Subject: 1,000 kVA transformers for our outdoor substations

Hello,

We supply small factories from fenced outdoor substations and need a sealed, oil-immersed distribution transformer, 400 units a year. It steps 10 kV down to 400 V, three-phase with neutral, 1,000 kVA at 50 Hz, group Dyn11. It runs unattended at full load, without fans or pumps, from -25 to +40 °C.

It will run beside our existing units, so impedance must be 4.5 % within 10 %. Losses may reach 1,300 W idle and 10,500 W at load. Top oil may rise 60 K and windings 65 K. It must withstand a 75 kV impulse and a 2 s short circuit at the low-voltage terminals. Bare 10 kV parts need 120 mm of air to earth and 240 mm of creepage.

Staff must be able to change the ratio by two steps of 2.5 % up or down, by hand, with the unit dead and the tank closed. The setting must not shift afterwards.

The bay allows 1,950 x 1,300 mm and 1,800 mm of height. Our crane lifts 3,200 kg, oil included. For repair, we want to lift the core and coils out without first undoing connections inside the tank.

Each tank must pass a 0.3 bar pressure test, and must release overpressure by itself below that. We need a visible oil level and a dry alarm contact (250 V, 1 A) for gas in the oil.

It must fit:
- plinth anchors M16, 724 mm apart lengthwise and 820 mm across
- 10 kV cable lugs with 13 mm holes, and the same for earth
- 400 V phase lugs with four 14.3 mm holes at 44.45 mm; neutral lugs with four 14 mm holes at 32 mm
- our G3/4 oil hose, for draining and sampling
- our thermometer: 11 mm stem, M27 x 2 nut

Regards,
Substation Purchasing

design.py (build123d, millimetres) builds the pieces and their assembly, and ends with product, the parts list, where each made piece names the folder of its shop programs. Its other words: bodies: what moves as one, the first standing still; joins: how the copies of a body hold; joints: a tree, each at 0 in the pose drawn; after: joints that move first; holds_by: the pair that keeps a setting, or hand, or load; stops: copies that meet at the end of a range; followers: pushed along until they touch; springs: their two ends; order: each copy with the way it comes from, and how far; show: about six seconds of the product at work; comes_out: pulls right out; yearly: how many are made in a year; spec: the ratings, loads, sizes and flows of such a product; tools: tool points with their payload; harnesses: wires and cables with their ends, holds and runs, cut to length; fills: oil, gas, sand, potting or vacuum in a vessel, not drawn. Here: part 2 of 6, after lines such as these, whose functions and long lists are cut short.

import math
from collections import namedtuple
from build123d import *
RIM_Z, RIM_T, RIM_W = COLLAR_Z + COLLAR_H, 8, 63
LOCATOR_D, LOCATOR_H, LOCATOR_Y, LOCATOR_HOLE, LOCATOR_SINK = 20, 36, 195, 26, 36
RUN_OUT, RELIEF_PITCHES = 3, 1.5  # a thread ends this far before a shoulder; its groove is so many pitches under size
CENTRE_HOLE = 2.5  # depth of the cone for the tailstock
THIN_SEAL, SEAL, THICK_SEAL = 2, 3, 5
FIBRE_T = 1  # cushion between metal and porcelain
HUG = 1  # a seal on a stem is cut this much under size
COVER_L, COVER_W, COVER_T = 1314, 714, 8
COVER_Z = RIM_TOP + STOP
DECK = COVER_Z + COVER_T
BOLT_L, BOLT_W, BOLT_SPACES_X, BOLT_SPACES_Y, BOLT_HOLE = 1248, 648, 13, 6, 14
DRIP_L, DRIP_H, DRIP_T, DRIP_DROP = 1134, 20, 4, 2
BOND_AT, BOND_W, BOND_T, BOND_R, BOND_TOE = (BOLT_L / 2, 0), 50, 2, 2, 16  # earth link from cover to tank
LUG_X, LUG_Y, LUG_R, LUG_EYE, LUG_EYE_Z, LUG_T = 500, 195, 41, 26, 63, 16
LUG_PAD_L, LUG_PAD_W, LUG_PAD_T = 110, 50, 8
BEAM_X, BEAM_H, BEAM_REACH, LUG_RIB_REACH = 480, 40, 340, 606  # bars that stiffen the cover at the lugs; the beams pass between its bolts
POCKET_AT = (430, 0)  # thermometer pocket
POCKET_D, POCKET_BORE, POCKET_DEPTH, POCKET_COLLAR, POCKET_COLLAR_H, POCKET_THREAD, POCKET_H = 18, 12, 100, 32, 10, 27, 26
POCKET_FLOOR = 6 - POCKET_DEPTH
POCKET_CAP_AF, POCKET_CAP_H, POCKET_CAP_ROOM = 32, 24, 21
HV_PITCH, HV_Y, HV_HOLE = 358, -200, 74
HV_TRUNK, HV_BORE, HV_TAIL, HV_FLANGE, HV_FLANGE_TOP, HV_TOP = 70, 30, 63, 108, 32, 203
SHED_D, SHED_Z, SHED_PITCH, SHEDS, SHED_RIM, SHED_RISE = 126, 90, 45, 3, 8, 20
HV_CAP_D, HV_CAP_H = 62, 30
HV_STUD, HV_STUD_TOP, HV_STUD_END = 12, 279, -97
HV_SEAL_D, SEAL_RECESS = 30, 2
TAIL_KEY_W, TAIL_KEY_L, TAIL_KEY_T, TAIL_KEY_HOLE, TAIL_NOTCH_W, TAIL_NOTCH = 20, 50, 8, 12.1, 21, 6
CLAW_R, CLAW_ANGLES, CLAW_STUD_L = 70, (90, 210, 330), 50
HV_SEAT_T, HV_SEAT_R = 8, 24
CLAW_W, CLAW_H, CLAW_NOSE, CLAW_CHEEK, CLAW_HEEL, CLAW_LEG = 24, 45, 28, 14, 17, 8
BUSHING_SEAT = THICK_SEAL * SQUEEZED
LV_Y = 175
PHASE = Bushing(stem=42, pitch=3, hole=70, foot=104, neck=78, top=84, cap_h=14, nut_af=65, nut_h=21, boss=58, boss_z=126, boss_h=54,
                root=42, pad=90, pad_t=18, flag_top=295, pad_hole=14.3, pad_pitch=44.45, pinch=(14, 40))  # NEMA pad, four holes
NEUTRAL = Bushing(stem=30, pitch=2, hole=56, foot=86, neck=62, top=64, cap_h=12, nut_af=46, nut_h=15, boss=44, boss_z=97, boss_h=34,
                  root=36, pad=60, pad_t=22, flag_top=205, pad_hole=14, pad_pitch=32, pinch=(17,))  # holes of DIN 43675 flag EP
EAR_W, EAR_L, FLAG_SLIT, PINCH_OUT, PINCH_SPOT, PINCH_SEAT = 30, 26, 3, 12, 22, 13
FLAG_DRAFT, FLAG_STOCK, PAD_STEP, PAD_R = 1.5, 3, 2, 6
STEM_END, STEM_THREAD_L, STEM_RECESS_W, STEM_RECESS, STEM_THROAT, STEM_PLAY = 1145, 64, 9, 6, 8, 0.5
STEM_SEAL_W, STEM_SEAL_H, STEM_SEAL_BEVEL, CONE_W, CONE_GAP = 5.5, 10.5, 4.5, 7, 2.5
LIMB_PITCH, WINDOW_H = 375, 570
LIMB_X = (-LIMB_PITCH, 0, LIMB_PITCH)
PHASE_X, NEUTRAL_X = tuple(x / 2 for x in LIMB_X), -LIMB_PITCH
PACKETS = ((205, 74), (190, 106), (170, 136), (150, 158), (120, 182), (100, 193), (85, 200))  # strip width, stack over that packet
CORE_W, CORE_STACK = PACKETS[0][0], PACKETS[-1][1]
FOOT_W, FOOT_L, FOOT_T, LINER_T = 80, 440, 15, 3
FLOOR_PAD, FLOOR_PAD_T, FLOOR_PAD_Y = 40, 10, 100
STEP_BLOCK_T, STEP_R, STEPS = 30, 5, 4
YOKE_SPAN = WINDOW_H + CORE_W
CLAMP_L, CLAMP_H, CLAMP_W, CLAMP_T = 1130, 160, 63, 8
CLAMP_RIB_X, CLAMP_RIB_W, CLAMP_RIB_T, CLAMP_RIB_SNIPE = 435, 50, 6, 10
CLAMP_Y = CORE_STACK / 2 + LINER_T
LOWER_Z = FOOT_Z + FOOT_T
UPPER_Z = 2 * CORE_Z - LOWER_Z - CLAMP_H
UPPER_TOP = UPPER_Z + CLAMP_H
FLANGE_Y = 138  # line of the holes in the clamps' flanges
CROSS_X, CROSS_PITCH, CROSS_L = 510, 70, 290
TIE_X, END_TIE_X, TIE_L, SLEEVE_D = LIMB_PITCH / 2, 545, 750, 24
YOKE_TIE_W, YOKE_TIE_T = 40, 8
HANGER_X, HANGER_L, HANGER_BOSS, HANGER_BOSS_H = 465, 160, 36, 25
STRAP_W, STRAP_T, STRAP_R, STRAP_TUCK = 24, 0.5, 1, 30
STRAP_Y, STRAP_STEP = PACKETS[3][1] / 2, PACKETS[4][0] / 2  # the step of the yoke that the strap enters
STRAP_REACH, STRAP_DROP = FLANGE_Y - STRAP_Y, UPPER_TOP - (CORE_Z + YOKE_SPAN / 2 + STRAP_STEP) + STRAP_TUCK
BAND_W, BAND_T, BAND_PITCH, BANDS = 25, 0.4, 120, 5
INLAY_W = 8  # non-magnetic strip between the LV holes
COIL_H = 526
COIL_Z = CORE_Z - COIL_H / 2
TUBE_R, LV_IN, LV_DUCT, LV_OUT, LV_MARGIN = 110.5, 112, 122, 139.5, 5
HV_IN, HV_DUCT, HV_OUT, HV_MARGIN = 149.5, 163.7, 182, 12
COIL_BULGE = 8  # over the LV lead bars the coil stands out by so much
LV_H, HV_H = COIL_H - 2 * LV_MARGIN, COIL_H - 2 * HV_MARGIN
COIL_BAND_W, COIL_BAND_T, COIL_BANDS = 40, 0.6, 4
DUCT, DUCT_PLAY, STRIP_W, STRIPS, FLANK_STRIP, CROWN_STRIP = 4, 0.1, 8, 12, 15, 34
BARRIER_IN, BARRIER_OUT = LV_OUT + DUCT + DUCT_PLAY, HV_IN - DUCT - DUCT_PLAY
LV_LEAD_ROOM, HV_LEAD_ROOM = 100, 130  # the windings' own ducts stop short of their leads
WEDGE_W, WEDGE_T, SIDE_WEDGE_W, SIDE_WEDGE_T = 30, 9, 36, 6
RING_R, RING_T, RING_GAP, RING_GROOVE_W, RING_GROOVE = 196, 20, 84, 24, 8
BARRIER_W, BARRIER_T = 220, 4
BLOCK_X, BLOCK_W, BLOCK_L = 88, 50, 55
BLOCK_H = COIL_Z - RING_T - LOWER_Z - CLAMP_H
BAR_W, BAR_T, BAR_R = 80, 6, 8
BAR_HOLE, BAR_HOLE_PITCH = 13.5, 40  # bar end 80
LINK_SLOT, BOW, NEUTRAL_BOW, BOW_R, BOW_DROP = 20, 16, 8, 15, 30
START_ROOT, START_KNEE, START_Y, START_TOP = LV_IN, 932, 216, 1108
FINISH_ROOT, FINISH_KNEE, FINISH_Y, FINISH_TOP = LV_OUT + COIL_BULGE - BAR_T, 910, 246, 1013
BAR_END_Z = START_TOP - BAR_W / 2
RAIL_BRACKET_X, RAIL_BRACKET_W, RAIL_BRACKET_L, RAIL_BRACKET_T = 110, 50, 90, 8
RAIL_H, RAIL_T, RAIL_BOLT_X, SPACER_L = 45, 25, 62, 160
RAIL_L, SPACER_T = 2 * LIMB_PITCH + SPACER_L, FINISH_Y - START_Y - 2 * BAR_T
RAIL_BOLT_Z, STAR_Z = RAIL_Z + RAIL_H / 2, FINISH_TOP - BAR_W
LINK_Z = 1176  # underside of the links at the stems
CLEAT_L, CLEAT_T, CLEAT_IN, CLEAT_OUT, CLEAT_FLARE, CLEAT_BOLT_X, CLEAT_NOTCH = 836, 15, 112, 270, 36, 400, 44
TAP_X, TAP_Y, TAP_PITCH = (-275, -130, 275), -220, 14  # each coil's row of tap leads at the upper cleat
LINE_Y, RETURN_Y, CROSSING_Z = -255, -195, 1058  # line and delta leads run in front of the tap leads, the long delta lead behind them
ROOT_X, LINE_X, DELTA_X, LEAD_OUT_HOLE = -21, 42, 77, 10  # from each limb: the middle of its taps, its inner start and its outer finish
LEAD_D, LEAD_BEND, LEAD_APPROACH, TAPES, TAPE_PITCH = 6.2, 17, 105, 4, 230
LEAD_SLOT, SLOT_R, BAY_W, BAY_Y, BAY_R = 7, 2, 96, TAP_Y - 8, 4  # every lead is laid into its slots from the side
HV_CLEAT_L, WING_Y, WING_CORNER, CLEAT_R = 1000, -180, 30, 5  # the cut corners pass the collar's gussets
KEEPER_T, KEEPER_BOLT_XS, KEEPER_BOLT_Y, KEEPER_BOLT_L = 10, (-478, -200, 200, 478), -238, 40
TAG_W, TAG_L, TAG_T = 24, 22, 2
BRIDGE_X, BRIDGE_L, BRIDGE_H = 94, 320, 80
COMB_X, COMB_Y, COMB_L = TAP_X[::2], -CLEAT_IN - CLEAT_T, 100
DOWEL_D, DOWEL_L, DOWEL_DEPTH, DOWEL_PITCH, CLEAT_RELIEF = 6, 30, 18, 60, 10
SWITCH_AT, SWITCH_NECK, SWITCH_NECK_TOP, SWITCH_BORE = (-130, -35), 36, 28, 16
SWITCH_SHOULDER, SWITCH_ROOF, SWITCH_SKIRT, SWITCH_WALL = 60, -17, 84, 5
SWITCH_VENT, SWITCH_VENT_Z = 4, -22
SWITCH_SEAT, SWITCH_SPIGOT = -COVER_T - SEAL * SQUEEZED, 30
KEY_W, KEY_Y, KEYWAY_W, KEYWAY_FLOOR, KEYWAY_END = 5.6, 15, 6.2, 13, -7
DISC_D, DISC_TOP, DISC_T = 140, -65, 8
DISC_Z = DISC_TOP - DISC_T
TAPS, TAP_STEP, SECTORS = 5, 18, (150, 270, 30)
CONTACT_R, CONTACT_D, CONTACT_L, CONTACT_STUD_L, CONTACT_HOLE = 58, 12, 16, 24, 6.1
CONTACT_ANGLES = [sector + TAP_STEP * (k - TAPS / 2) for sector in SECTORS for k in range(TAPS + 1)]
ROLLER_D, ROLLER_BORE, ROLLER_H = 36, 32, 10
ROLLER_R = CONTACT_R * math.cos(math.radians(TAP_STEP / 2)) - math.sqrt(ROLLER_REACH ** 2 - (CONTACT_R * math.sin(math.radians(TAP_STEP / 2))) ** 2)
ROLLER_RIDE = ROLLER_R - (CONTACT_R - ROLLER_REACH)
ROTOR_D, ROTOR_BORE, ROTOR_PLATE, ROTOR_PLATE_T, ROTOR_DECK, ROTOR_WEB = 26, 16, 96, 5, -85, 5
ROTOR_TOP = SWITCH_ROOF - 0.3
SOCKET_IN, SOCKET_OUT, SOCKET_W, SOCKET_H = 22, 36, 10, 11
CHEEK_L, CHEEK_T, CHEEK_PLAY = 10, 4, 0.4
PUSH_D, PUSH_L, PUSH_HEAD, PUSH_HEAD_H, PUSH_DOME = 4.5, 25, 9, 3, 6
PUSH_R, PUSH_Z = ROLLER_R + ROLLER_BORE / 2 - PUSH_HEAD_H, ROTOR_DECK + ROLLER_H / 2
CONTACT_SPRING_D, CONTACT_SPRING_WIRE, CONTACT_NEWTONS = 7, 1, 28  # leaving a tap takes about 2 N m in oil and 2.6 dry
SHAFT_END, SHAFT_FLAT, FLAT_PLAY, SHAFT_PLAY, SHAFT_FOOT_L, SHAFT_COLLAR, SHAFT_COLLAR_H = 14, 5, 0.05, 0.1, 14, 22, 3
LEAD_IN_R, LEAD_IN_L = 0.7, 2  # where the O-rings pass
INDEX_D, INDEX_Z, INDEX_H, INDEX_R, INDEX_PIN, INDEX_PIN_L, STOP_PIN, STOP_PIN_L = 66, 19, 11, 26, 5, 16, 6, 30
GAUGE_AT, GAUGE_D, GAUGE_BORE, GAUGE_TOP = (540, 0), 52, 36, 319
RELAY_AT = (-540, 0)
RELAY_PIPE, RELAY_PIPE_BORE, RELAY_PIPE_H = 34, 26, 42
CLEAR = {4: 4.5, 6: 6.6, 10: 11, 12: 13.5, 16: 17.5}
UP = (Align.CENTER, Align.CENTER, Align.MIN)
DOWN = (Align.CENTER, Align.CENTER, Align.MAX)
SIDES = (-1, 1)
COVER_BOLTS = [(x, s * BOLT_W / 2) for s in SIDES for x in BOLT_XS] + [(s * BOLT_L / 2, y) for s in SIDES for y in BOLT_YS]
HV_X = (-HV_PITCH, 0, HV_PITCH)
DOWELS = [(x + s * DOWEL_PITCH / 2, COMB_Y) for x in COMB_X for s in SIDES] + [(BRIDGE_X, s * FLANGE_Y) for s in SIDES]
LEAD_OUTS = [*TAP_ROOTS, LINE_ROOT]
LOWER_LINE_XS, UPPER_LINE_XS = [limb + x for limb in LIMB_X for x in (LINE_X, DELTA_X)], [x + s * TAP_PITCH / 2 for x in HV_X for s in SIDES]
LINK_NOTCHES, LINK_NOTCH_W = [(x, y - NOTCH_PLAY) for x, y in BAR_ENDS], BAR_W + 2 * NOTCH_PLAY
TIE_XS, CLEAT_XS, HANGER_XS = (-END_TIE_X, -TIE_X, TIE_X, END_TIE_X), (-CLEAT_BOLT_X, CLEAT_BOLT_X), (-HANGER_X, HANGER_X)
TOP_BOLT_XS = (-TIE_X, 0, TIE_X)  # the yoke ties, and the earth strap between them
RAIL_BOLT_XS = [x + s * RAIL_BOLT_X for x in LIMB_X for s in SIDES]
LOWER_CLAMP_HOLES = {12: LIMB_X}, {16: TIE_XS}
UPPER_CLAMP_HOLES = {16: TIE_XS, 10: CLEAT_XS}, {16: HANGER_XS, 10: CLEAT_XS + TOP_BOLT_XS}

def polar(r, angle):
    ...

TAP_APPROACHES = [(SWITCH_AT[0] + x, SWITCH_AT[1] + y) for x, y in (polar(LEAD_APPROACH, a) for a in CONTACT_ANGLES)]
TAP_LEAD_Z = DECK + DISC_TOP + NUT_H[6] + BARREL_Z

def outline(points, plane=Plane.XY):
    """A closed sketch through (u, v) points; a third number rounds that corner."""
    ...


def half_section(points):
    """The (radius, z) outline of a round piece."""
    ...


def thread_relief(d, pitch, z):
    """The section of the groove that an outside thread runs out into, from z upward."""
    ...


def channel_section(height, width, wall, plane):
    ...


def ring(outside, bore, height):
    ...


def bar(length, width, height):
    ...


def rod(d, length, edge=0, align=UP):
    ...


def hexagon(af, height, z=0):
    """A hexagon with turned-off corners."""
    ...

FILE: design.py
# ================================================================ Cover

def inlay_outline(left_hole, right_hole):
    """The strip between two neighbouring LV holes, from the left hole's centre."""
    pitch = LIMB_PITCH / 2
    with BuildSketch() as s:
        Rectangle(pitch, INLAY_W, align=(Align.MIN, Align.CENTER))
        Circle(left_hole / 2, mode=Mode.SUBTRACT)
        with Locations((pitch, 0)):
            Circle(right_hole / 2, mode=Mode.SUBTRACT)
    return s.sketch


def make_cover():
    holes = [(COVER_BOLTS, BOLT_HOLE), ([(x, HV_Y) for x in HV_X], HV_HOLE), ([(x, LV_Y) for x in PHASE_X], PHASE.hole),
             ([(NEUTRAL_X, LV_Y)], NEUTRAL.hole), ([SWITCH_AT], SWITCH_NECK + 0.5), ([GAUGE_AT], GAUGE_BORE),
             ([RELAY_AT], RELAY_PIPE_BORE), ([POCKET_AT], POCKET_D + 0.5)]
    with BuildPart() as p:
        with BuildSketch():
            RectangleRounded(COVER_L, COVER_W, 3)
            for places, d in holes:
                with Locations(places):
                    Circle(d / 2, mode=Mode.SUBTRACT)
            with Locations((SWITCH_AT[0], SWITCH_AT[1] + KEY_Y)):  # key for the tap switch
                Rectangle(KEY_W, KEY_W, align=(Align.CENTER, Align.MIN))
            with Locations((NEUTRAL_X, LV_Y)):  # slit, so that no steel closes round one phase
                Rectangle(PHASE_X[-1] - NEUTRAL_X, INLAY_W, align=(Align.MIN, Align.CENTER), mode=Mode.SUBTRACT)
        extrude(amount=COVER_T)
    return p.part


def make_phase_inlay():
    """Its welds are ground flush where the bushings' gaskets cross them."""
    with BuildPart() as p:
        extrude(inlay_outline(PHASE.hole, PHASE.hole), COVER_T)
    return p.part


def make_neutral_inlay():
    with BuildPart() as p:
        extrude(inlay_outline(NEUTRAL.hole, PHASE.hole), COVER_T)
    return p.part


def make_drip_edge():
    return bar(DRIP_L, DRIP_T, DRIP_H)


def make_cover_bond():
    """A copper link round the cover's edge, on spots that are masked from the paint. Its origin is the hole under the rim."""
    out, high, toe = (COVER_L - BOLT_L) / 2 + BOND_R, DECK - RIM_Z, -BOND_TOE
    with BuildPart() as p:
        extrude(outline([(toe, -BOND_T), (out + BOND_T, -BOND_T, BOND_R + BOND_T), (out + BOND_T, high + BOND_T, BOND_R + BOND_T), (toe, high + BOND_T),
                         (toe, high), (out, high, BOND_R), (out, 0, BOND_R), (toe, 0)], Plane.XZ), BOND_W / 2, both=True)
        Hole(CLEAR[12] / 2)
    return p.part


def make_lifting_lug():
    with BuildPart() as p:
        with BuildSketch():
            Rectangle(2 * LUG_R, LUG_EYE_Z, align=(Align.CENTER, Align.MIN))
            with Locations((0, LUG_EYE_Z)):
                Circle(LUG_R)
                Circle(LUG_EYE / 2, mode=Mode.SUBTRACT)
        extrude(amount=LUG_T)
    return p.part


def make_lug_pad():
    """Doubles the cover under a lug, which slanting slings bend."""
    return bar(LUG_PAD_L, LUG_PAD_W, LUG_PAD_T)


def make_cover_beam():
    """Runs from lug to lug across the cover, which two slings alone would bend too far."""
    return bar(LUG_T, 2 * LUG_Y - LUG_T, BEAM_H)


def make_beam_end():
    """Carries the beam on from a lug, past the line of the cover's bolts. Both are welded to the lug through their full thickness."""
    return bar(LUG_T, BEAM_REACH - LUG_Y - LUG_T / 2, BEAM_H)


def make_lug_rib():
    """Backs a lug toward the end bolts against slanting slings."""
    return bar(LUG_RIB_REACH - LUG_X - LUG_R, LUG_T, BEAM_H)


def make_hanger_boss():
    return ring(HANGER_BOSS, 16, HANGER_BOSS_H)


def make_thermometer_pocket():
    with BuildPart() as p:
        revolve(half_section([(0, CENTRE_HOLE - POCKET_DEPTH), (CENTRE_HOLE * math.tan(math.radians(30)), -POCKET_DEPTH),
                              (POCKET_D / 2, -POCKET_DEPTH, 2), (POCKET_D / 2, 0), (POCKET_COLLAR / 2, 0),
                              (POCKET_COLLAR / 2, POCKET_COLLAR_H), (POCKET_THREAD / 2, POCKET_COLLAR_H), (POCKET_THREAD / 2, POCKET_H),
                              (POCKET_BORE / 2, POCKET_H), (POCKET_BORE / 2, POCKET_FLOOR), (0, POCKET_FLOOR)]), Axis.Z)
        chamfer(p.edges().filter_by(GeomType.CIRCLE).group_by(Axis.Z)[-1], 1)
        revolve(thread_relief(POCKET_THREAD, 2, POCKET_COLLAR_H), Axis.Z, mode=Mode.SUBTRACT)
    return p.part


def make_pocket_cap():
    with BuildPart() as p:
        add(hexagon(POCKET_CAP_AF, POCKET_CAP_H))
        Cylinder(POCKET_THREAD / 2, POCKET_CAP_ROOM, align=UP, mode=Mode.SUBTRACT)
    return p.part


def make_pocket_cap_seal():
    return ring(POCKET_COLLAR, POCKET_THREAD - HUG, THIN_SEAL)


# ================================================================ HV bushings

def make_hv_seat():
    """A three-cornered pad that carries the claws' studs and lifts the gasket out of standing rain."""
    with BuildPart() as p:
        with BuildSketch():
            Polygon(*[polar(CLAW_R, a) for a in CLAW_ANGLES], align=None)
            offset(amount=HV_SEAT_R)
            Circle(HV_HOLE / 2, mode=Mode.SUBTRACT)
        extrude(amount=HV_SEAT_T)
    return p.part


def make_hv_porcelain():
    trunk, rim, half, foot = HV_TRUNK / 2, SHED_D / 2, SHED_RIM / 2, HV_SEAT_T + BUSHING_SEAT
    skin = [(HV_BORE / 2, -HV_TAIL), (trunk, -HV_TAIL, 6), (trunk, foot), (HV_FLANGE / 2, foot, 2),
            (HV_FLANGE / 2, HV_FLANGE_TOP, 3), (trunk, HV_FLANGE_TOP, 5)]
    for k in range(SHEDS):
        z = SHED_Z + k * SHED_PITCH
        skin += [(trunk, z + half, 5), (rim, z - half - 1, 3), (rim, z + half, 4)]
        skin += [(trunk, z + SHED_RISE, 10)] if k < SHEDS - 1 else [(HV_CAP_D / 2 - 2, HV_TOP, 3)]
    seat, throat = HV_TOP - SEAL_RECESS, HV_STUD / 2 + 1
    bore = [(HV_SEAL_D / 2 + 2, HV_TOP), (HV_SEAL_D / 2 + 2, seat), (throat, seat), (throat, seat - 20), (HV_BORE / 2, seat - 28)]
    with BuildPart() as p:
        revolve(half_section(skin + bore), Axis.Z)
        with Locations((0, 0, -HV_TAIL)):
            Box(TAIL_NOTCH_W, HV_TRUNK, TAIL_NOTCH, align=UP, mode=Mode.SUBTRACT)
    return p.part


def make_hv_cap():
    bore = HV_STUD / 2 + 0.5
    with BuildPart() as p:
        revolve(half_section([(bore, 0), (HV_CAP_D / 2, 0, 10), (HV_CAP_D / 2, HV_CAP_H, 17), (bore, HV_CAP_H)]), Axis.Z)
    return p.part


def make_hv_stud():
    return rod(HV_STUD, HV_STUD_TOP - HV_STUD_END, 1)  # stud M12 at both ends


def make_hv_gasket():
    return ring(HV_FLANGE - 4, HV_TRUNK + 1, THICK_SEAL)


def make_hv_stud_seal():
    return ring(HV_SEAL_D, HV_STUD - HUG / 2, THICK_SEAL)


def tail_key(thickness, hole):
    with BuildPart() as p:
        Box(TAIL_KEY_W, TAIL_KEY_L, thickness, align=UP)
        Hole(hole / 2)
    return p.part


def make_hv_tail_plate():
    """Brazed to the stud, it lies in the porcelain's notch and keeps the stud from turning; oil enters the bore beside it."""
    return tail_key(TAIL_KEY_T, TAIL_KEY_HOLE)


def make_hv_tail_cushion():
    return tail_key(FIBRE_T, HV_STUD + 1)


def claw_profile():
    """Its nose bears on the porcelain's flange and its heel on the seat."""
    leg, belly, brow = CLAW_HEEL - CLAW_LEG, HV_FLANGE_TOP - 6, CLAW_H - 6
    return [(-CLAW_NOSE, HV_FLANGE_TOP, 1), (-CLAW_CHEEK, HV_FLANGE_TOP, 1), (-CLAW_CHEEK, belly, 2), (leg, belly, 2), (leg, HV_SEAT_T, 1),
            (CLAW_HEEL, HV_SEAT_T, 1), (CLAW_HEEL, CLAW_H, 6), (-CLAW_CHEEK, CLAW_H, 4), (-CLAW_NOSE, brow, 3)]


def make_bushing_claw():
    with BuildPart() as p:
        extrude(outline(claw_profile(), Plane.XZ), CLAW_W / 2, both=True)
        Hole(CLEAR[10] / 2)
    return p.part


# ================================================================ LV and neutral bushings

def lv_cap_z(b):
    return b.top + BUSHING_SEAT


def lv_porcelain(b, stock=0):
    """A foot, a waist and a head above the cover, and a spigot through it. Its top, the seal's recess and the throat under it are fired with stock, and ground."""
    bore, spigot, foot, neck = b.stem / 2 + 1.5, b.hole / 2 - 2, b.foot / 2, b.neck / 2
    seat, recess, throat = b.top - STEM_RECESS, b.stem / 2 + STEM_RECESS_W - stock, b.stem / 2 + STEM_PLAY - stock
    with BuildPart() as p:
        revolve(half_section([(bore, -2 * COVER_T), (spigot, -2 * COVER_T, 2), (spigot, BUSHING_SEAT), (foot, BUSHING_SEAT, 2), (foot, 0.3 * b.top, 6),
                              (neck - 4, 0.45 * b.top, 6), (neck - 4, 0.62 * b.top, 5), (neck + 2, 0.72 * b.top, 5), (neck + 2, b.top, 4),
                              (recess, b.top), (recess, seat + stock), (throat, seat + stock), (throat, seat - STEM_THROAT), (bore, seat - STEM_THROAT - 2)]), Axis.Z)
        if stock:
            extrude(p.faces().sort_by(Axis.Z)[-1], stock, dir=(0, 0, 1))
    return p.part


def lv_ring_height(b):
    return COVER_Z - LINER_T - (LINK_Z + BAR_T + b.nut_h + FIBRE_T)


def lv_lower_ring(b):
    bore, socket, height = b.stem / 2 + 1.5, b.hole / 2, lv_ring_height(b)
    with BuildPart() as p:
        revolve(half_section([(bore, 0), (b.foot / 2, 0, 8), (b.foot / 2, height, 2), (socket, height), (socket, height - COVER_T), (bore, height - COVER_T)]), Axis.Z)
    return p.part


def lv_cap(b):
    """The 45 degree cone in its spigot wedges the seal onto the stem and onto the floor of the porcelain's recess."""
    bore, spigot, cone = (b.stem + STEM_PLAY) / 2, (b.stem - STEM_PLAY) / 2 + STEM_RECESS_W, b.stem / 2 + CONE_W
    rim = CONE_GAP - STEM_RECESS - BUSHING_SEAT
    with BuildPart() as p:
        revolve(half_section([(bore, rim + cone - bore), (cone, rim), (spigot, rim), (spigot, 0), (b.neck / 2, 0), (b.neck / 2, b.cap_h, 6), (bore, b.cap_h)]), Axis.Z)
    return p.part


def stem_seal(b):
    """A wedge ring that all but fills the room under the cap's cone, and so carries most of the nut's force."""
    with BuildPart() as p:
        add(ring(b.stem - HUG + 2 * STEM_SEAL_W, b.stem - HUG, STEM_SEAL_H))
        chamfer(p.edges().filter_by(GeomType.CIRCLE).group_by(Axis.Z)[-1].sort_by(SortBy.RADIUS)[-1], STEM_SEAL_BEVEL)
    return p.part


def cap_cushion(b):
    """Keeps the rain out of the recess. It yields, so that tightening the nut always presses the stem seal harder."""
    return ring(b.neck - 4, b.stem + 2 * STEM_RECESS_W, THICK_SEAL)


def nut_cushion(b):
    return ring(b.neck, b.stem + 1, FIBRE_T)


def lv_stem_length(b):
    return DECK + b.boss_z + b.boss_h - STEM_END


def pad_faces(b):
    """The y of the pad's front and back."""
    back = PAD_STEP - b.stem / 2 - 1
    return back - b.pad_t, back


def flag_casting(b):
    """A boss with an ear behind and a neck and pad in front, parted at x = 0, with stock under the boss and on the pad."""
    top, (front, back) = b.flag_top - b.boss_z, pad_faces(b)
    low, half, waist, root, ear = top - b.pad, b.pad / 2, b.pad / 3, b.root / 2, b.boss / 2 + EAR_L
    side = [(ear, -FLAG_STOCK), (ear, b.boss_h), (back - PAD_STEP, b.boss_h, 3), (back - PAD_STEP, low - 8), (back + FLAG_STOCK, low),
            (back + FLAG_STOCK, top + FLAG_STOCK), (front - FLAG_STOCK, top + FLAG_STOCK), (front - FLAG_STOCK, low),
            (front + PAD_STEP, low - 8), (front + PAD_STEP, -FLAG_STOCK)]
    flank = [(root, -2 * FLAG_STOCK), (root, b.boss_h, 10), (waist, (b.boss_h + low) / 2, 10), (waist, low - 0.5, 3), (half, low, 3), (half, top + 2 * FLAG_STOCK)]
    with BuildPart() as p:
        with BuildSketch(Plane.XY.offset(-2 * FLAG_STOCK)) as s:
            Circle(b.boss / 2)
            RectangleRounded(EAR_W, ear + 1, 3, align=(Align.CENTER, Align.MIN))
            fillet([v for v in s.vertices() if 0 < v.Y < b.boss / 2], 3)
        extrude(amount=b.boss_h + 3 * FLAG_STOCK)
        extrude(outline([*flank, *[(-x, *rest) for x, *rest in flank[::-1]]], Plane.XZ.offset(-back - 2 * FLAG_STOCK)), b.pad_t + 4 * FLAG_STOCK, dir=(0, -1, 0))
        extrude(outline(side, Plane.YZ), b.pad, both=True, taper=FLAG_DRAFT, mode=Mode.INTERSECT)
    return p.part


def lv_flag(b):
    """Its slit boss screws onto the stem and is pinched there."""
    top, half, (front, back) = b.flag_top - b.boss_z, b.pad / 2, pad_faces(b)
    casting = flag_casting(b)
    with BuildPart() as p:
        add(casting)
        extrude(outline([(-half, 0), (half, 0), (half, top, PAD_R), (-half, top, PAD_R)], Plane.XZ), b.pad, both=True, mode=Mode.INTERSECT)
        with Locations([(0, y, top) for y in (front - FLAG_STOCK, back + FLAG_STOCK)]):
            Box(2 * b.pad, 2 * FLAG_STOCK, b.pad + 8, align=DOWN, mode=Mode.SUBTRACT)
        with BuildSketch(Plane.XZ.offset(-back)):
            with Locations((0, top - half)), GridLocations(b.pad_pitch, b.pad_pitch, 2, 2):
                Circle(b.pad_hole / 2)
        extrude(amount=b.pad_t, mode=Mode.SUBTRACT)
        Cylinder(b.stem / 2, b.boss_h + RUN_OUT, align=UP, mode=Mode.SUBTRACT)
        Box(FLAG_SLIT, b.boss / 2 + EAR_L, b.boss_h, align=(Align.CENTER, Align.MIN, Align.MIN), mode=Mode.SUBTRACT)
        for d, x, way in ((CLEAR[10], 0, -1), (10, 0, 1), (PINCH_SPOT, -PINCH_SEAT, -1)):
            with BuildSketch(Plane.YZ.offset(x)):
                with Locations([(b.boss / 2 + PINCH_OUT, z) for z in b.pinch]):
                    Circle(d / 2)
            extrude(amount=way * EAR_W / 2, mode=Mode.SUBTRACT)
    return p.part


def make_lv_porcelain():
    return lv_porcelain(PHASE)


def make_lv_lower_ring():
    return lv_lower_ring(PHASE)


def make_lv_cap():
    return lv_cap(PHASE)


def make_lv_stem():
    return rod(PHASE.stem, lv_stem_length(PHASE), 2)


def make_lv_flag():
    return lv_flag(PHASE)


def make_lv_gasket():
    return ring(PHASE.foot - 4, PHASE.hole - 3, THICK_SEAL)


def make_lv_stem_seal():
    return stem_seal(PHASE)


def make_lv_cushion():
    return ring(PHASE.foot, PHASE.hole - 3, LINER_T)


def make_lv_cap_cushion():
    return cap_cushion(PHASE)


def make_lv_nut_cushion():
    return nut_cushion(PHASE)


def make_neutral_porcelain():
    return lv_porcelain(NEUTRAL)


def make_neutral_lower_ring():
    return lv_lower_ring(NEUTRAL)


def make_neutral_cap():
    return lv_cap(NEUTRAL)


def make_neutral_stem():
    return rod(NEUTRAL.stem, lv_stem_length(NEUTRAL), 1.5)


def make_neutral_flag():
    return lv_flag(NEUTRAL)


def make_neutral_gasket():
    return ring(NEUTRAL.foot - 4, NEUTRAL.hole - 3, THICK_SEAL)


def make_neutral_stem_seal():
    return stem_seal(NEUTRAL)


def make_neutral_cushion():
    return ring(NEUTRAL.foot, NEUTRAL.hole - 3, LINER_T)


def make_neutral_cap_cushion():
    return cap_cushion(NEUTRAL)


def make_neutral_nut_cushion():
    return nut_cushion(NEUTRAL)


# ================================================================ Core and clamps

def make_yoke():
    """The bottom yoke about its centre line; the top one is the same, turned over."""
    with BuildPart() as p:
        for width, stack in PACKETS:
            h = width / 2
            extrude(outline([(-LIMB_PITCH - h, -h), (LIMB_PITCH + h, -h), (LIMB_PITCH - h, h), (h, h), (0, 0), (-h, h), (-LIMB_PITCH + h, h)], Plane.XZ),
                    stack / 2, both=True)
        notch = STRAP_TUCK + STRAP_W / 2 + 1
        extrude(outline([(-notch, -STRAP_STEP), (notch, -STRAP_STEP), (0, notch - STRAP_STEP)], Plane.XZ.offset(STRAP_Y)), STRAP_T, mode=Mode.SUBTRACT)
    return p.part


def make_outer_limb():
    end = YOKE_SPAN / 2
    with BuildPart() as p:
        for width, stack in PACKETS:
            h = width / 2
            extrude(outline([(h, -end - h), (h, end + h), (-h, end - h), (-h, -end + h)], Plane.XZ), stack / 2, both=True)
    return p.part


def make_middle_limb():
    end = YOKE_SPAN / 2
    with BuildPart() as p:
        for width, stack in PACKETS:
            h = width / 2
            extrude(outline([(0, -end), (h, -end + h), (h, end - h), (0, end), (-h, end - h), (-h, -end + h)], Plane.XZ), stack / 2, both=True)
    return p.part


def make_limb_band():
    """Resin-glass tape, wound tight over the packets' corners."""
    quarter = [(width / 2, stack / 2) for width, stack in PACKETS]
    half = quarter + [(-x, y) for x, y in quarter[::-1]]
    limb = outline(half + [(-x, -y) for x, y in half])
    with BuildPart() as p:
        with BuildSketch():
            add(limb)
            offset(amount=BAND_T)
            add(limb, mode=Mode.SUBTRACT)
        extrude(amount=BAND_W / 2, both=True)
    return p.part


def yoke_clamp(bottom_holes, top_holes):
    """A channel with its back on y = 0; each flange has a row of clearance holes, listed by thread."""
    with BuildPart() as p:
        extrude(channel_section(CLAMP_H, CLAMP_W, CLAMP_T, Plane.YZ), CLAMP_L / 2, both=True)
        with BuildSketch(Plane.XZ):
            with Locations((0, CLAMP_H / 2)), GridLocations(2 * CROSS_X, CROSS_PITCH, 2, 2):
                Circle(CLEAR[16] / 2)
        extrude(amount=-CLAMP_T, mode=Mode.SUBTRACT)
        for z, holes in ((0, bottom_holes), (CLAMP_H - CLAMP_T, top_holes)):
            for d, xs in holes.items():
                with Locations([(x, FLANGE_Y - CLAMP_Y, z) for x in xs]):
                    Cylinder(CLEAR[d] / 2, CLAMP_T, align=UP, mode=Mode.SUBTRACT)
    return p.part


def make_lower_clamp():
    return yoke_clamp(*LOWER_CLAMP_HOLES)


def make_upper_clamp():
    return yoke_clamp(*UPPER_CLAMP_HOLES)


def make_clamp_rib():
    """Backs both flanges where the hangers and the outer pressing blocks bear."""
    with BuildPart() as p:
        with BuildSketch() as s:
            Rectangle(CLAMP_RIB_W, CLAMP_H - 2 * CLAMP_T, align=Align.MIN)
            chamfer(s.vertices().group_by(Axis.X)[0], CLAMP_RIB_SNIPE)
        extrude(amount=CLAMP_RIB_T)
    return p.part


def make_yoke_tie():
    """Keeps the upper clamps from bowing apart, and holds the top yoke down in its joints."""
    with BuildPart() as p:
        with BuildSketch():
            SlotCenterToCenter(2 * FLANGE_Y, YOKE_TIE_W, rotation=90)
            with GridLocations(0, 2 * FLANGE_Y, 1, 2):
                Circle(CLEAR[10] / 2, mode=Mode.SUBTRACT)
        extrude(amount=YOKE_TIE_T)
    return p.part


def make_yoke_tie_pad():
    """Its thickness is picked to suit the dried and pressed coils."""
    return bar(YOKE_TIE_W, CORE_STACK, LINER_T)


def make_clamp_liner():
    with BuildPart() as p:
        with BuildSketch():
            Rectangle(CLAMP_L, CLAMP_H - 10)
            with GridLocations(2 * CROSS_X, CROSS_PITCH, 2, 2):
                Circle(CLEAR[16] / 2, mode=Mode.SUBTRACT)
        extrude(amount=LINER_T)
    return p.part


def make_core_foot():
    with BuildPart() as p:
        Box(FOOT_W, FOOT_L, FOOT_T, align=UP)
        with GridLocations(0, 2 * FLANGE_Y, 1, 2):
            Hole(12 / 2)
        with Locations([Pos(0, s * LOCATOR_Y) * Rot(180, 0, 0) for s in SIDES]):  # countersunk from below, to find the pin and clear its weld
            CounterSinkHole(LOCATOR_HOLE / 2, LOCATOR_SINK / 2, counter_sink_angle=90)
    return p.part


def make_floor_pad():
    """Core and coils squeeze the four by a fifth. The hanger nuts are set to each tank's measured depth, and the pads take up what error is left."""
    return bar(FLOOR_PAD, FLOOR_PAD, FLOOR_PAD_T)


def make_foot_pad():
    """It stops short of the clamps, so that they squeeze the yoke alone."""
    return bar(FOOT_W, CORE_STACK + LINER_T, LINER_T)


def make_step_block():
    """Stands on a foot and carries the bottom yoke's narrower packets."""
    stairs, height = [], 0
    for (_, stack), (width, _) in zip(PACKETS[:STEPS], PACKETS[1:]):
        riser, tread = stack / 2 + STEP_R, (CORE_W - width) / 2
        stairs += [(riser, height, STEP_R) if height else (riser, 0), (riser, tread)]
        height = tread
    with BuildPart() as p:
        extrude(outline([*stairs, (CORE_STACK / 2, height), (CORE_STACK / 2, 0)]), STEP_BLOCK_T, dir=(0, 0, 1))
    return p.part


def make_tie_rod_sleeve():
    return ring(SLEEVE_D, 16.5, UPPER_Z - LOWER_Z - CLAMP_H)


def make_core_earth_strap():
    """Earths the core at one point: from between two packets of the top yoke to the clamp's flange. Its origin is the bolt hole."""
    step, drop = STRAP_REACH, STRAP_DROP
    with BuildPart() as p:
        extrude(outline([(-STRAP_W / 2, 0), (step - STRAP_T, 0, STRAP_R), (step - STRAP_T, -drop), (step, -drop), (step, STRAP_T, STRAP_R + STRAP_T),
                         (-STRAP_W / 2, STRAP_T)], Plane.YZ), STRAP_W / 2, both=True)
        Hole(CLEAR[10] / 2)
    return p.part


# ================================================================ Coils and their insulation

def flank_angle(bulge):
    """Where a turn leaves its circle, to run straight to the lead bars' edge."""
    return math.degrees(math.atan2(LV_IN, BAR_W / 2) - math.acos((LV_IN - bulge) / math.hypot(LV_IN, BAR_W / 2)))


def coil_outline(r, bulge=COIL_BULGE):
    """One turn: round, with a flat crown as wide as the lead bars toward +y."""
    angle, crown = flank_angle(bulge), r + bulge
    cos, sin = polar(1, angle)
    right, left, shoulder = polar(r, angle), polar(r, 180 - angle), (r - crown * sin) / cos
    with BuildSketch() as s:
        with BuildLine():
            FilletPolyline(right, (shoulder, crown), (-shoulder, crown), left, radius=crown - LV_IN)
            ThreePointArc(left, (0, -r), right)
        make_face()
    return s.sketch


def make_limb_tube():
    """It is packed out on both sides of the start bar, so that the foil is backed all round."""
    with BuildPart() as p:
        with BuildSketch(Plane.XY.offset(RING_T)):
            add(coil_outline(LV_IN - DUCT_PLAY, BAR_T))
            with Locations((0, START_ROOT + BAR_T / 2)):
                Rectangle(BAR_W + 1, BAR_T, mode=Mode.SUBTRACT)
        extrude(amount=COIL_H)
        Cylinder(LV_IN - DUCT_PLAY, COIL_H + 2 * RING_T, align=UP)
        Hole(TUBE_R)
    return p.part


def make_limb_wedge():
    """Four wedges, shaved to a driving fit, centre each coil on its limb."""
    return bar(WEDGE_W, WEDGE_T, COIL_H + 2 * RING_T)


def make_side_wedge():
    return bar(SIDE_WEDGE_T, SIDE_WEDGE_W, COIL_H + 2 * RING_T)


def oil_duct(r, bulge, lead_room, side):
    """The section of a winding's duct, which stops short of the leads on that side in y."""
    with BuildSketch() as s:
        add(coil_outline(r + DUCT + DUCT_PLAY, bulge))
        add(coil_outline(r, bulge), mode=Mode.SUBTRACT)
        with Locations((0, side * r)):
            Rectangle(lead_room, r, mode=Mode.SUBTRACT)
    return s.sketch


def coil_shell(inside, outside, height):
    with BuildPart() as p:
        with BuildSketch():
            add(coil_outline(outside))
            add(coil_outline(inside), mode=Mode.SUBTRACT)
        extrude(amount=height)
    return p.part


def lv_layers(height):
    """The start bar lies under the first turn and the finish bar on the last, each welded along an end of the foil."""
    with BuildPart() as p:
        with BuildSketch():
            add(coil_outline(LV_OUT))
            add(coil_outline(LV_IN, BAR_T), mode=Mode.SUBTRACT)
            add(oil_duct(LV_DUCT, BAR_T, LV_LEAD_ROOM, 1), mode=Mode.SUBTRACT)
            with Locations((0, FINISH_ROOT + BAR_T)):
                Rectangle(BAR_W, 2 * BAR_T, mode=Mode.SUBTRACT)
        extrude(amount=height)
    return p.part


def hv_layers(height):
    """The duct parts the two halves. Each has three taps in its layer at the duct, whose wrapped strips rise to the coil's top where the duct is left out."""
    with BuildPart() as p:
        add(coil_shell(HV_IN, HV_OUT, height))
        extrude(oil_duct(HV_DUCT, COIL_BULGE, HV_LEAD_ROOM, -1), height, dir=(0, 0, 1), mode=Mode.SUBTRACT)
    return p.part


def make_lv_winding():
    return lv_layers(LV_H)


def make_lv_end_ring():
    """Board strip, wound in beside the foil so that the pressing ring doesn't bear on its edges."""
    return lv_layers(LV_MARGIN)


def make_hv_winding():
    return hv_layers(HV_H)


def make_hv_end_ring():
    """Board strip, wound in at the ends of each layer: it holds the end turns, and keeps them from the yoke and the barrier's edge."""
    with BuildPart() as p:
        add(hv_layers(HV_MARGIN))
        with Locations(LEAD_OUTS):
            Hole(LEAD_OUT_HOLE / 2)
    return p.part


def make_coil_band():
    """Resin-glass tape, which holds the outer layer against the bursting force of a short circuit."""
    return coil_shell(HV_OUT, HV_OUT + COIL_BAND_T, COIL_BAND_W)


def make_main_barrier():
    """It has a duct on each side, so that oil cools both windings' faces."""
    return coil_shell(BARRIER_IN, BARRIER_OUT, COIL_H)


def make_duct_strip():
    return bar(DUCT, STRIP_W, COIL_H)


def make_pressing_ring():
    """End insulation of one limb's coils: grooves lead the oil to the ducts; turned over on top, its gap passes the lead bars and its holes the HV leads."""
    with BuildPart() as p:
        with BuildSketch():
            add(coil_outline(RING_R))
            Rectangle(LIMB_PITCH - BARRIER_T, 3 * RING_R, mode=Mode.INTERSECT)
            Circle(LV_IN + 0.5, mode=Mode.SUBTRACT)
            Rectangle(RING_GAP, 2 * RING_R, align=(Align.CENTER, Align.MIN), mode=Mode.SUBTRACT)
            with Locations([(-x, y) for x, y in LEAD_OUTS]):
                Circle(LEAD_OUT_HOLE / 2 - 1, mode=Mode.SUBTRACT)
        extrude(amount=RING_T)
        with BuildSketch(Plane.XY.offset(RING_T)):
            with PolarLocations((LV_IN + RING_R) / 2, STRIPS):
                Rectangle(RING_R - LV_IN + 2 * RING_GROOVE_W, RING_GROOVE_W)
        extrude(amount=-RING_GROOVE, mode=Mode.SUBTRACT)
    return p.part


def make_pressing_block():
    """The upper ones are trimmed or shimmed after drying, so that the tie rods press the three coils alike."""
    return bar(BLOCK_W, BLOCK_L, BLOCK_H)


def make_phase_barrier():
    return bar(WINDOW_H - 2, BARRIER_W, BARRIER_T)


# ================================================================ LV bars and cleats

def lead_bar(root, knee, y, top):
    """Rises from the coil at y = root, passes out under the clamp and rises again; z = 0 is the coil's foot."""
    knee, top, wide = knee - COIL_Z, top - COIL_Z, BAR_R + BAR_T
    with BuildPart() as p:
        extrude(outline([(root, 0), (root + BAR_T, 0), (root + BAR_T, knee, BAR_R), (y + BAR_T, knee, wide), (y + BAR_T, top), (y, top),
                         (y, knee + BAR_T, BAR_R), (root, knee + BAR_T, wide)], Plane.YZ), BAR_W / 2, both=True)
    return p.part


def make_outer_start_bar():
    return lead_bar(START_ROOT, START_KNEE, START_Y, START_TOP)

def make_start_bar():
    with BuildPart() as p:
        add(make_outer_start_bar())
        with BuildSketch(Plane.XZ.offset(-START_Y)):
            with Locations((0, BAR_END_Z - COIL_Z)), GridLocations(BAR_HOLE_PITCH, BAR_HOLE_PITCH, 2, 2):
                Circle(BAR_HOLE / 2)
        extrude(amount=-BAR_T, mode=Mode.SUBTRACT)
    return p.part


def make_finish_bar():
    return lead_bar(FINISH_ROOT, FINISH_KNEE, FINISH_Y, FINISH_TOP)


def bolted_strip(length, thickness, height, xs, z):
    """A strip on edge, with a row of holes for the bolts that clamp the start bars."""
    with BuildPart() as p:
        with BuildSketch(Plane.XZ):
            Rectangle(length, height, align=(Align.CENTER, Align.MIN))
            with Locations([(x, z) for x in xs]):
                Circle(CLEAR[10] / 2, mode=Mode.SUBTRACT)
        extrude(amount=thickness / 2, both=True)
    return p.part


def make_star_bar():
    return bolted_strip(RAIL_L, BAR_T, BAR_W, RAIL_BOLT_XS, RAIL_BOLT_Z - STAR_Z)


def make_bar_rail():
    """With the spacers and the star bar it clamps the start bars, which a short circuit drives away from the finish bars."""
    with BuildPart() as p:
        add(bolted_strip(RAIL_L, RAIL_T, RAIL_H, RAIL_BOLT_XS, RAIL_H / 2))
        with GridLocations(2 * RAIL_BRACKET_X, 0, 2, 1):
            Hole(CLEAR[10] / 2)
    return p.part


def make_bar_spacer():
    return bolted_strip(SPACER_L, SPACER_T, RAIL_H, (-RAIL_BOLT_X, RAIL_BOLT_X), RAIL_H / 2)


def make_rail_bracket():
    with BuildPart() as p:
        with BuildSketch():
            with Locations((0, RAIL_T / 2)):
                RectangleRounded(RAIL_BRACKET_W, RAIL_BRACKET_L, 5, align=(Align.CENTER, Align.MAX))
            Circle(CLEAR[10] / 2, mode=Mode.SUBTRACT)
        extrude(amount=RAIL_BRACKET_T)
    return p.part


def flat_link(reach):
    """A bar end with four holes at the origin, and a lap for brazing so far along x."""
    with BuildPart() as p:
        with BuildSketch():
            with Locations((reach / 2, 0)):
                Rectangle(reach + BAR_W, BAR_W)
            with GridLocations(BAR_HOLE_PITCH, BAR_HOLE_PITCH, 2, 2):
                Circle(BAR_HOLE / 2, mode=Mode.SUBTRACT)
        extrude(amount=BAR_T)
    return p.part


def make_cross_link():
    """Leads from an outer start bar to below its bushing."""
    return flat_link(LIMB_X[2] - PHASE_X[2])


def make_neutral_link():
    return flat_link(START_TOP - FINISH_TOP)


def make_connector(b, back, bow):
    """Copper leaves, pressed solid only at the palms, from a stem at the origin to a bar end. The bow gives in y and z, and the slots in x."""
    y, z, middle = back + BAR_T / 2 - LV_Y, BAR_END_Z - LINK_Z, BAR_T / 2
    with BuildPart() as p:
        with BuildLine(Plane.YZ):
            FilletPolyline((-BAR_W / 2, middle), (y + bow, middle), (y + bow, -BOW_DROP), (y, -2 * BOW_DROP), (y, z - BAR_W / 2), radius=BOW_R)
        with BuildSketch(Plane.XZ.offset(BAR_W / 2)):
            Rectangle(BAR_W, BAR_T, align=(Align.CENTER, Align.MIN))
        sweep()
        Hole(b.stem / 2 + STEM_PLAY)
        with BuildSketch(Plane.XZ.offset(-y)):
            with Locations((0, z)), GridLocations(BAR_HOLE_PITCH, BAR_HOLE_PITCH, 2, 2):
                SlotOverall(LINK_SLOT, BAR_HOLE)
        extrude(amount=BAR_T, both=True, mode=Mode.SUBTRACT)
    return p.part


def cleat_board(notches, *wing):
    """A board on a clamp's flange, in the tank's x and y, notched round what else is bolted there; its wings reach out in front of the ribs and hangers."""
    end = [(x, y, CLEAT_R) for x, y in ((CLEAT_L / 2, CLEAT_IN), *wing)]
    with BuildPart() as p:
        with BuildSketch():
            add(outline([*end, *[(-x, *rest) for x, *rest in end[::-1]]]))
            with Locations([(x, FLANGE_Y) for x in CLEAT_XS]):
                Circle(CLEAR[10] / 2, mode=Mode.SUBTRACT)
            with Locations([(x, CLEAT_IN) for x in notches]):
                SlotCenterToCenter(2 * (FLANGE_Y - CLEAT_IN), CLEAT_NOTCH, rotation=90, mode=Mode.SUBTRACT)
        extrude(amount=CLEAT_T)
    return p.part


def notched_board():
    with BuildPart() as p:
        add(cleat_board((-TIE_X, TIE_X), (CLEAT_L / 2 + CLEAT_FLARE, CLEAT_OUT)))
        with BuildSketch():
            with Locations(LINK_NOTCHES):
                Rectangle(LINK_NOTCH_W, CLEAT_OUT, align=(Align.CENTER, Align.MIN))
        extrude(amount=CLEAT_T, mode=Mode.SUBTRACT)
    return p.part


def make_lv_cleat():
    """Its notches, relieved at the corners, catch the four connectors in a short circuit."""
    with BuildPart() as p:
        add(notched_board())
        with Locations(LINK_NOTCHES), GridLocations(LINK_NOTCH_W, 0, 2, 1):
            Hole(CLEAT_RELIEF / 2)
        with Locations(DOWELS[-1]):
            Hole(DOWEL_D / 2)
    return p.part


def lead_slot(depth):
    """From a lead at the origin to an edge so far toward -y, where its mouth is rounded."""
    half, flare = LEAD_SLOT / 2, LEAD_SLOT / 2 + SLOT_R + 1
    side = [(half, LEAD_D / 2 - half), (half, -depth, SLOT_R), (flare, -depth), (flare, -depth - 1)]
    with BuildSketch() as s:
        add(outline([*[(-x, *rest) for x, *rest in side], *side[::-1]]))
        with Locations((0, LEAD_D / 2 - half)):
            Circle(half)
    return s.sketch


def lead_cleat(notches, tap_rows, line_xs):
    """Holds the leads off the clamp in slots that open forward: the line and delta leads in its edge, and each coil's tap leads at the back of a bay."""
    tip = HV_CLEAT_L / 2
    board = cleat_board(notches, (CLEAT_L / 2, -WING_Y), (tip, -WING_Y), (tip, CLEAT_OUT - WING_CORNER), (tip - WING_CORNER, CLEAT_OUT))
    tap_slot, line_slot = lead_slot(TAP_Y - BAY_Y), lead_slot(CLEAT_OUT + LINE_Y)
    with BuildPart() as p:
        add(board, rotation=(0, 0, 180))
        with BuildSketch():
            with Locations([(x, BAY_Y) for x in tap_rows]):
                RectangleRounded(BAY_W, CLEAT_OUT, BAY_R, align=(Align.CENTER, Align.MAX))
            with Locations([(x, TAP_Y) for x in tap_rows]), GridLocations(TAP_PITCH, 0, TAPS + 1, 1):
                add(tap_slot)
            with Locations([(x, LINE_Y) for x in line_xs]):
                add(line_slot)
        extrude(amount=CLEAT_T, mode=Mode.SUBTRACT)
        with Locations([(x, KEEPER_BOLT_Y) for x in KEEPER_BOLT_XS]):
            Hole(CLEAR[10] / 2)
    return p.part


def make_lower_hv_cleat():
    return lead_cleat((-TIE_X, TIE_X), [x + ROOT_X for x in LIMB_X], LOWER_LINE_XS)


def make_hv_cleat():
    cleat = lead_cleat(TOP_BOLT_XS, TAP_X, UPPER_LINE_XS)
    with BuildPart() as p:
        add(cleat)
        with Locations(DOWELS[:-1]):
            Hole(DOWEL_D / 2)
    return p.part


def lead_keeper(line_xs):
    """Slid on from the front, it shuts a cleat's slots: its back edge bears on the tap leads, and its own slots on the line and delta leads."""
    back = TAP_Y - LEAD_D / 2
    slot = Rot(0, 0, 180) * lead_slot(back - LINE_Y)
    with BuildPart() as p:
        with BuildSketch() as s:
            with Locations((0, back)):
                Rectangle(HV_CLEAT_L, CLEAT_OUT + back, align=(Align.CENTER, Align.MAX))
            chamfer(s.vertices().group_by(Axis.Y)[0], WING_CORNER)
            with Locations([(x, LINE_Y) for x in line_xs]):
                add(slot, mode=Mode.SUBTRACT)
            with Locations([(x, KEEPER_BOLT_Y) for x in KEEPER_BOLT_XS]):
                Circle(CLEAR[10] / 2, mode=Mode.SUBTRACT)
        extrude(amount=KEEPER_T)
    return p.part


def make_lower_lead_keeper():
    return lead_keeper(LOWER_LINE_XS)


def make_lead_keeper():
    return lead_keeper(UPPER_LINE_XS)


def lead_support(length, leads, dowel_pitch):
    """A board that is dowelled on edge onto the upper cleats. The tap leads drop into its slots from above, and are taped there."""
    height = TAP_LEAD_Z - UPPER_TOP - CLEAT_T
    slot = Rot(0, 0, 180) * lead_slot(BRIDGE_H - height)
    with BuildPart() as p:
        with BuildSketch():
            Rectangle(length, BRIDGE_H, align=(Align.CENTER, Align.MIN))
            with Locations([(x, height) for x in leads]):
                add(slot, mode=Mode.SUBTRACT)
        extrude(amount=CLEAT_T)
        with BuildSketch(Plane.XZ):
            with Locations((0, CLEAT_T / 2)), GridLocations(dowel_pitch, 0, 2, 1):
                Circle(DOWEL_D / 2)
        extrude(amount=-DOWEL_DEPTH, mode=Mode.SUBTRACT)
    return p.part


def make_lead_bridge():
    """Carries the far coil's tap leads over the yoke."""
    return lead_support(BRIDGE_L, [y for _, y in TAP_APPROACHES[-TAPS - 1:]], 2 * FLANGE_Y)


def make_lead_comb():
    """Holds an outer coil's tap leads where they turn in over the clamp."""
    return lead_support(COMB_L, [TAP_PITCH * (k - TAPS / 2) for k in range(TAPS + 1)], DOWEL_PITCH)


def make_lead_tag():
    """Joins the two leads of one corner of the delta on a bushing's stud."""
    with BuildPart() as p:
        with BuildSketch():
            Circle(TAG_W / 2)
            Rectangle(TAG_W, TAG_L, align=(Align.CENTER, Align.MAX))
            Circle(HV_STUD / 2 + 0.5, mode=Mode.SUBTRACT)  # lug M12
        extrude(amount=TAG_T)
    return p.part


# ================================================================ Tap switch

def shaft_end(play, z):
    """The section of the shaft's ends: round, with one flat on the same side, so that rotor and handle each go on one way only."""
    with BuildSketch(Plane.XY.offset(z)) as s:
        Circle((SHAFT_END - play) / 2)
        with Locations((SHAFT_FLAT - play / 2, 0)):
            Rectangle(SHAFT_END, SHAFT_END, align=(Align.MIN, Align.CENTER), mode=Mode.SUBTRACT)
    return s.sketch


def switch_bell(neck):
    """The contact disc and the cone that carries it; the neck's outline runs from the shoulder round to the roof."""
    with BuildPart() as p:
        revolve(half_section([(SWITCH_SHOULDER / 2 - SWITCH_WALL, SWITCH_ROOF, 2), (SWITCH_SKIRT / 2 - SWITCH_WALL, DISC_Z, 2), (DISC_D / 2, DISC_Z),
                              (DISC_D / 2 - 0.3, DISC_TOP, 1), (SWITCH_SKIRT / 2, DISC_TOP, 3), (SWITCH_SHOULDER / 2, SWITCH_SEAT), *neck]), Axis.Z)
    return p.part


def make_switch_base():
    """One keyway sets the contacts to the cover's key and the index ring to the contacts; two vents keep gas from gathering in the cone."""
    neck, spigot, bore, top = SWITCH_NECK / 2, SWITCH_SPIGOT / 2 - 0.05, SWITCH_BORE / 2, SWITCH_NECK_TOP
    bell = switch_bell([(neck, SWITCH_SEAT), (neck, INDEX_Z - 1.3), (neck - 1.3, INDEX_Z), (spigot, INDEX_Z), (spigot, top - 0.5), (spigot - 0.5, top),
                        (bore + LEAD_IN_R, top), (bore, top - LEAD_IN_L), (bore, SWITCH_ROOF)])
    with BuildPart() as p:
        add(bell)
        with Locations([polar(CONTACT_R, a) for a in CONTACT_ANGLES]):
            Hole(CONTACT_HOLE / 2)
        with Locations((0, 0, SWITCH_VENT_Z)):
            Cylinder(SWITCH_VENT / 2, SWITCH_SKIRT, rotation=(0, 90, 0), mode=Mode.SUBTRACT)
        with BuildSketch(Plane.XZ.offset(-KEYWAY_FLOOR)):
            SlotCenterPoint((0, top), (0, KEYWAY_END), KEYWAY_W)
        extrude(amount=KEYWAY_FLOOR - neck, mode=Mode.SUBTRACT)
    return p.part


def make_switch_gasket():
    return ring(SWITCH_SHOULDER - 2, SWITCH_NECK - HUG, SEAL)


def make_fixed_contact():
    with BuildPart() as p:
        Cylinder(CONTACT_D / 2, CONTACT_L, align=DOWN)
        fillet(p.edges().sort_by(Axis.Z)[0], 2)
        Cylinder(6 / 2, CONTACT_STUD_L, align=UP)
        chamfer(p.edges().sort_by(Axis.Z)[-1], 0.6)
    return p.part


def rotor_moulding():
    """Insulating shaft and drive plate, with a socket for each contact ring's pin and two cheeks that push the ring round."""
    web_top, bottom = ROTOR_TOP - SHAFT_FOOT_L, ROTOR_DECK - ROTOR_PLATE_T
    with BuildPart() as p:
        revolve(half_section([(CLEAR[6] / 2 - 0.3, ROTOR_TOP), (CLEAR[6] / 2, web_top - ROTOR_WEB), (ROTOR_BORE / 2 - 1, web_top - ROTOR_WEB), (ROTOR_BORE / 2, bottom),
                              (ROTOR_PLATE / 2, bottom), (ROTOR_PLATE / 2 - 0.2, ROTOR_DECK), (ROTOR_D / 2, ROTOR_DECK, 2), (ROTOR_D / 2 - 1.2, ROTOR_TOP)]), Axis.Z)
        extrude(shaft_end(-0.3, ROTOR_TOP), -SHAFT_FOOT_L, taper=0.6, mode=Mode.SUBTRACT)
        with BuildSketch(Plane.XY.offset(ROTOR_DECK)):
            with PolarLocations((SOCKET_IN + SOCKET_OUT) / 2, len(SECTORS), SECTORS[0]):
                RectangleRounded(SOCKET_OUT - SOCKET_IN, SOCKET_W, 1)
            with PolarLocations(ROLLER_R - ROLLER_RIDE / 2, len(SECTORS), SECTORS[0]), GridLocations(0, ROLLER_D + 2 * CHEEK_PLAY + CHEEK_T, 1, 2):
                RectangleRounded(CHEEK_L, CHEEK_T, 1)
        extrude(amount=SOCKET_H, taper=1)
    return p.part


def make_switch_rotor():
    moulding = rotor_moulding()
    with BuildPart() as p:
        add(moulding)
        with Locations((0, 0, PUSH_Z)), PolarLocations((SOCKET_IN + SOCKET_OUT) / 2, len(SECTORS), SECTORS[0]):
            Cylinder(PUSH_D / 2, SOCKET_OUT - SOCKET_IN, rotation=(0, 90, 0), mode=Mode.SUBTRACT)
    return p.part


def make_contact_ring():
    return ring(ROLLER_D, ROLLER_BORE, ROLLER_H)


def make_contact_pin():
    """Its head is domed much tighter than the ring's bore, so that the ring settles evenly on two contacts."""
    with BuildPart() as p:
        Cylinder(PUSH_HEAD / 2, PUSH_HEAD_H + 1, align=UP)
        with Locations((0, 0, PUSH_HEAD_H - PUSH_DOME)):
            Sphere(PUSH_DOME, mode=Mode.INTERSECT)
        Cylinder(PUSH_D / 2 - 0.05, PUSH_L, align=DOWN)
        chamfer(p.edges().sort_by(Axis.Z)[0], 0.4)
    return p.part


def make_contact_spring():
    return ring(CONTACT_SPRING_D, CONTACT_SPRING_D - 2 * CONTACT_SPRING_WIRE, PUSH_R - SOCKET_OUT)
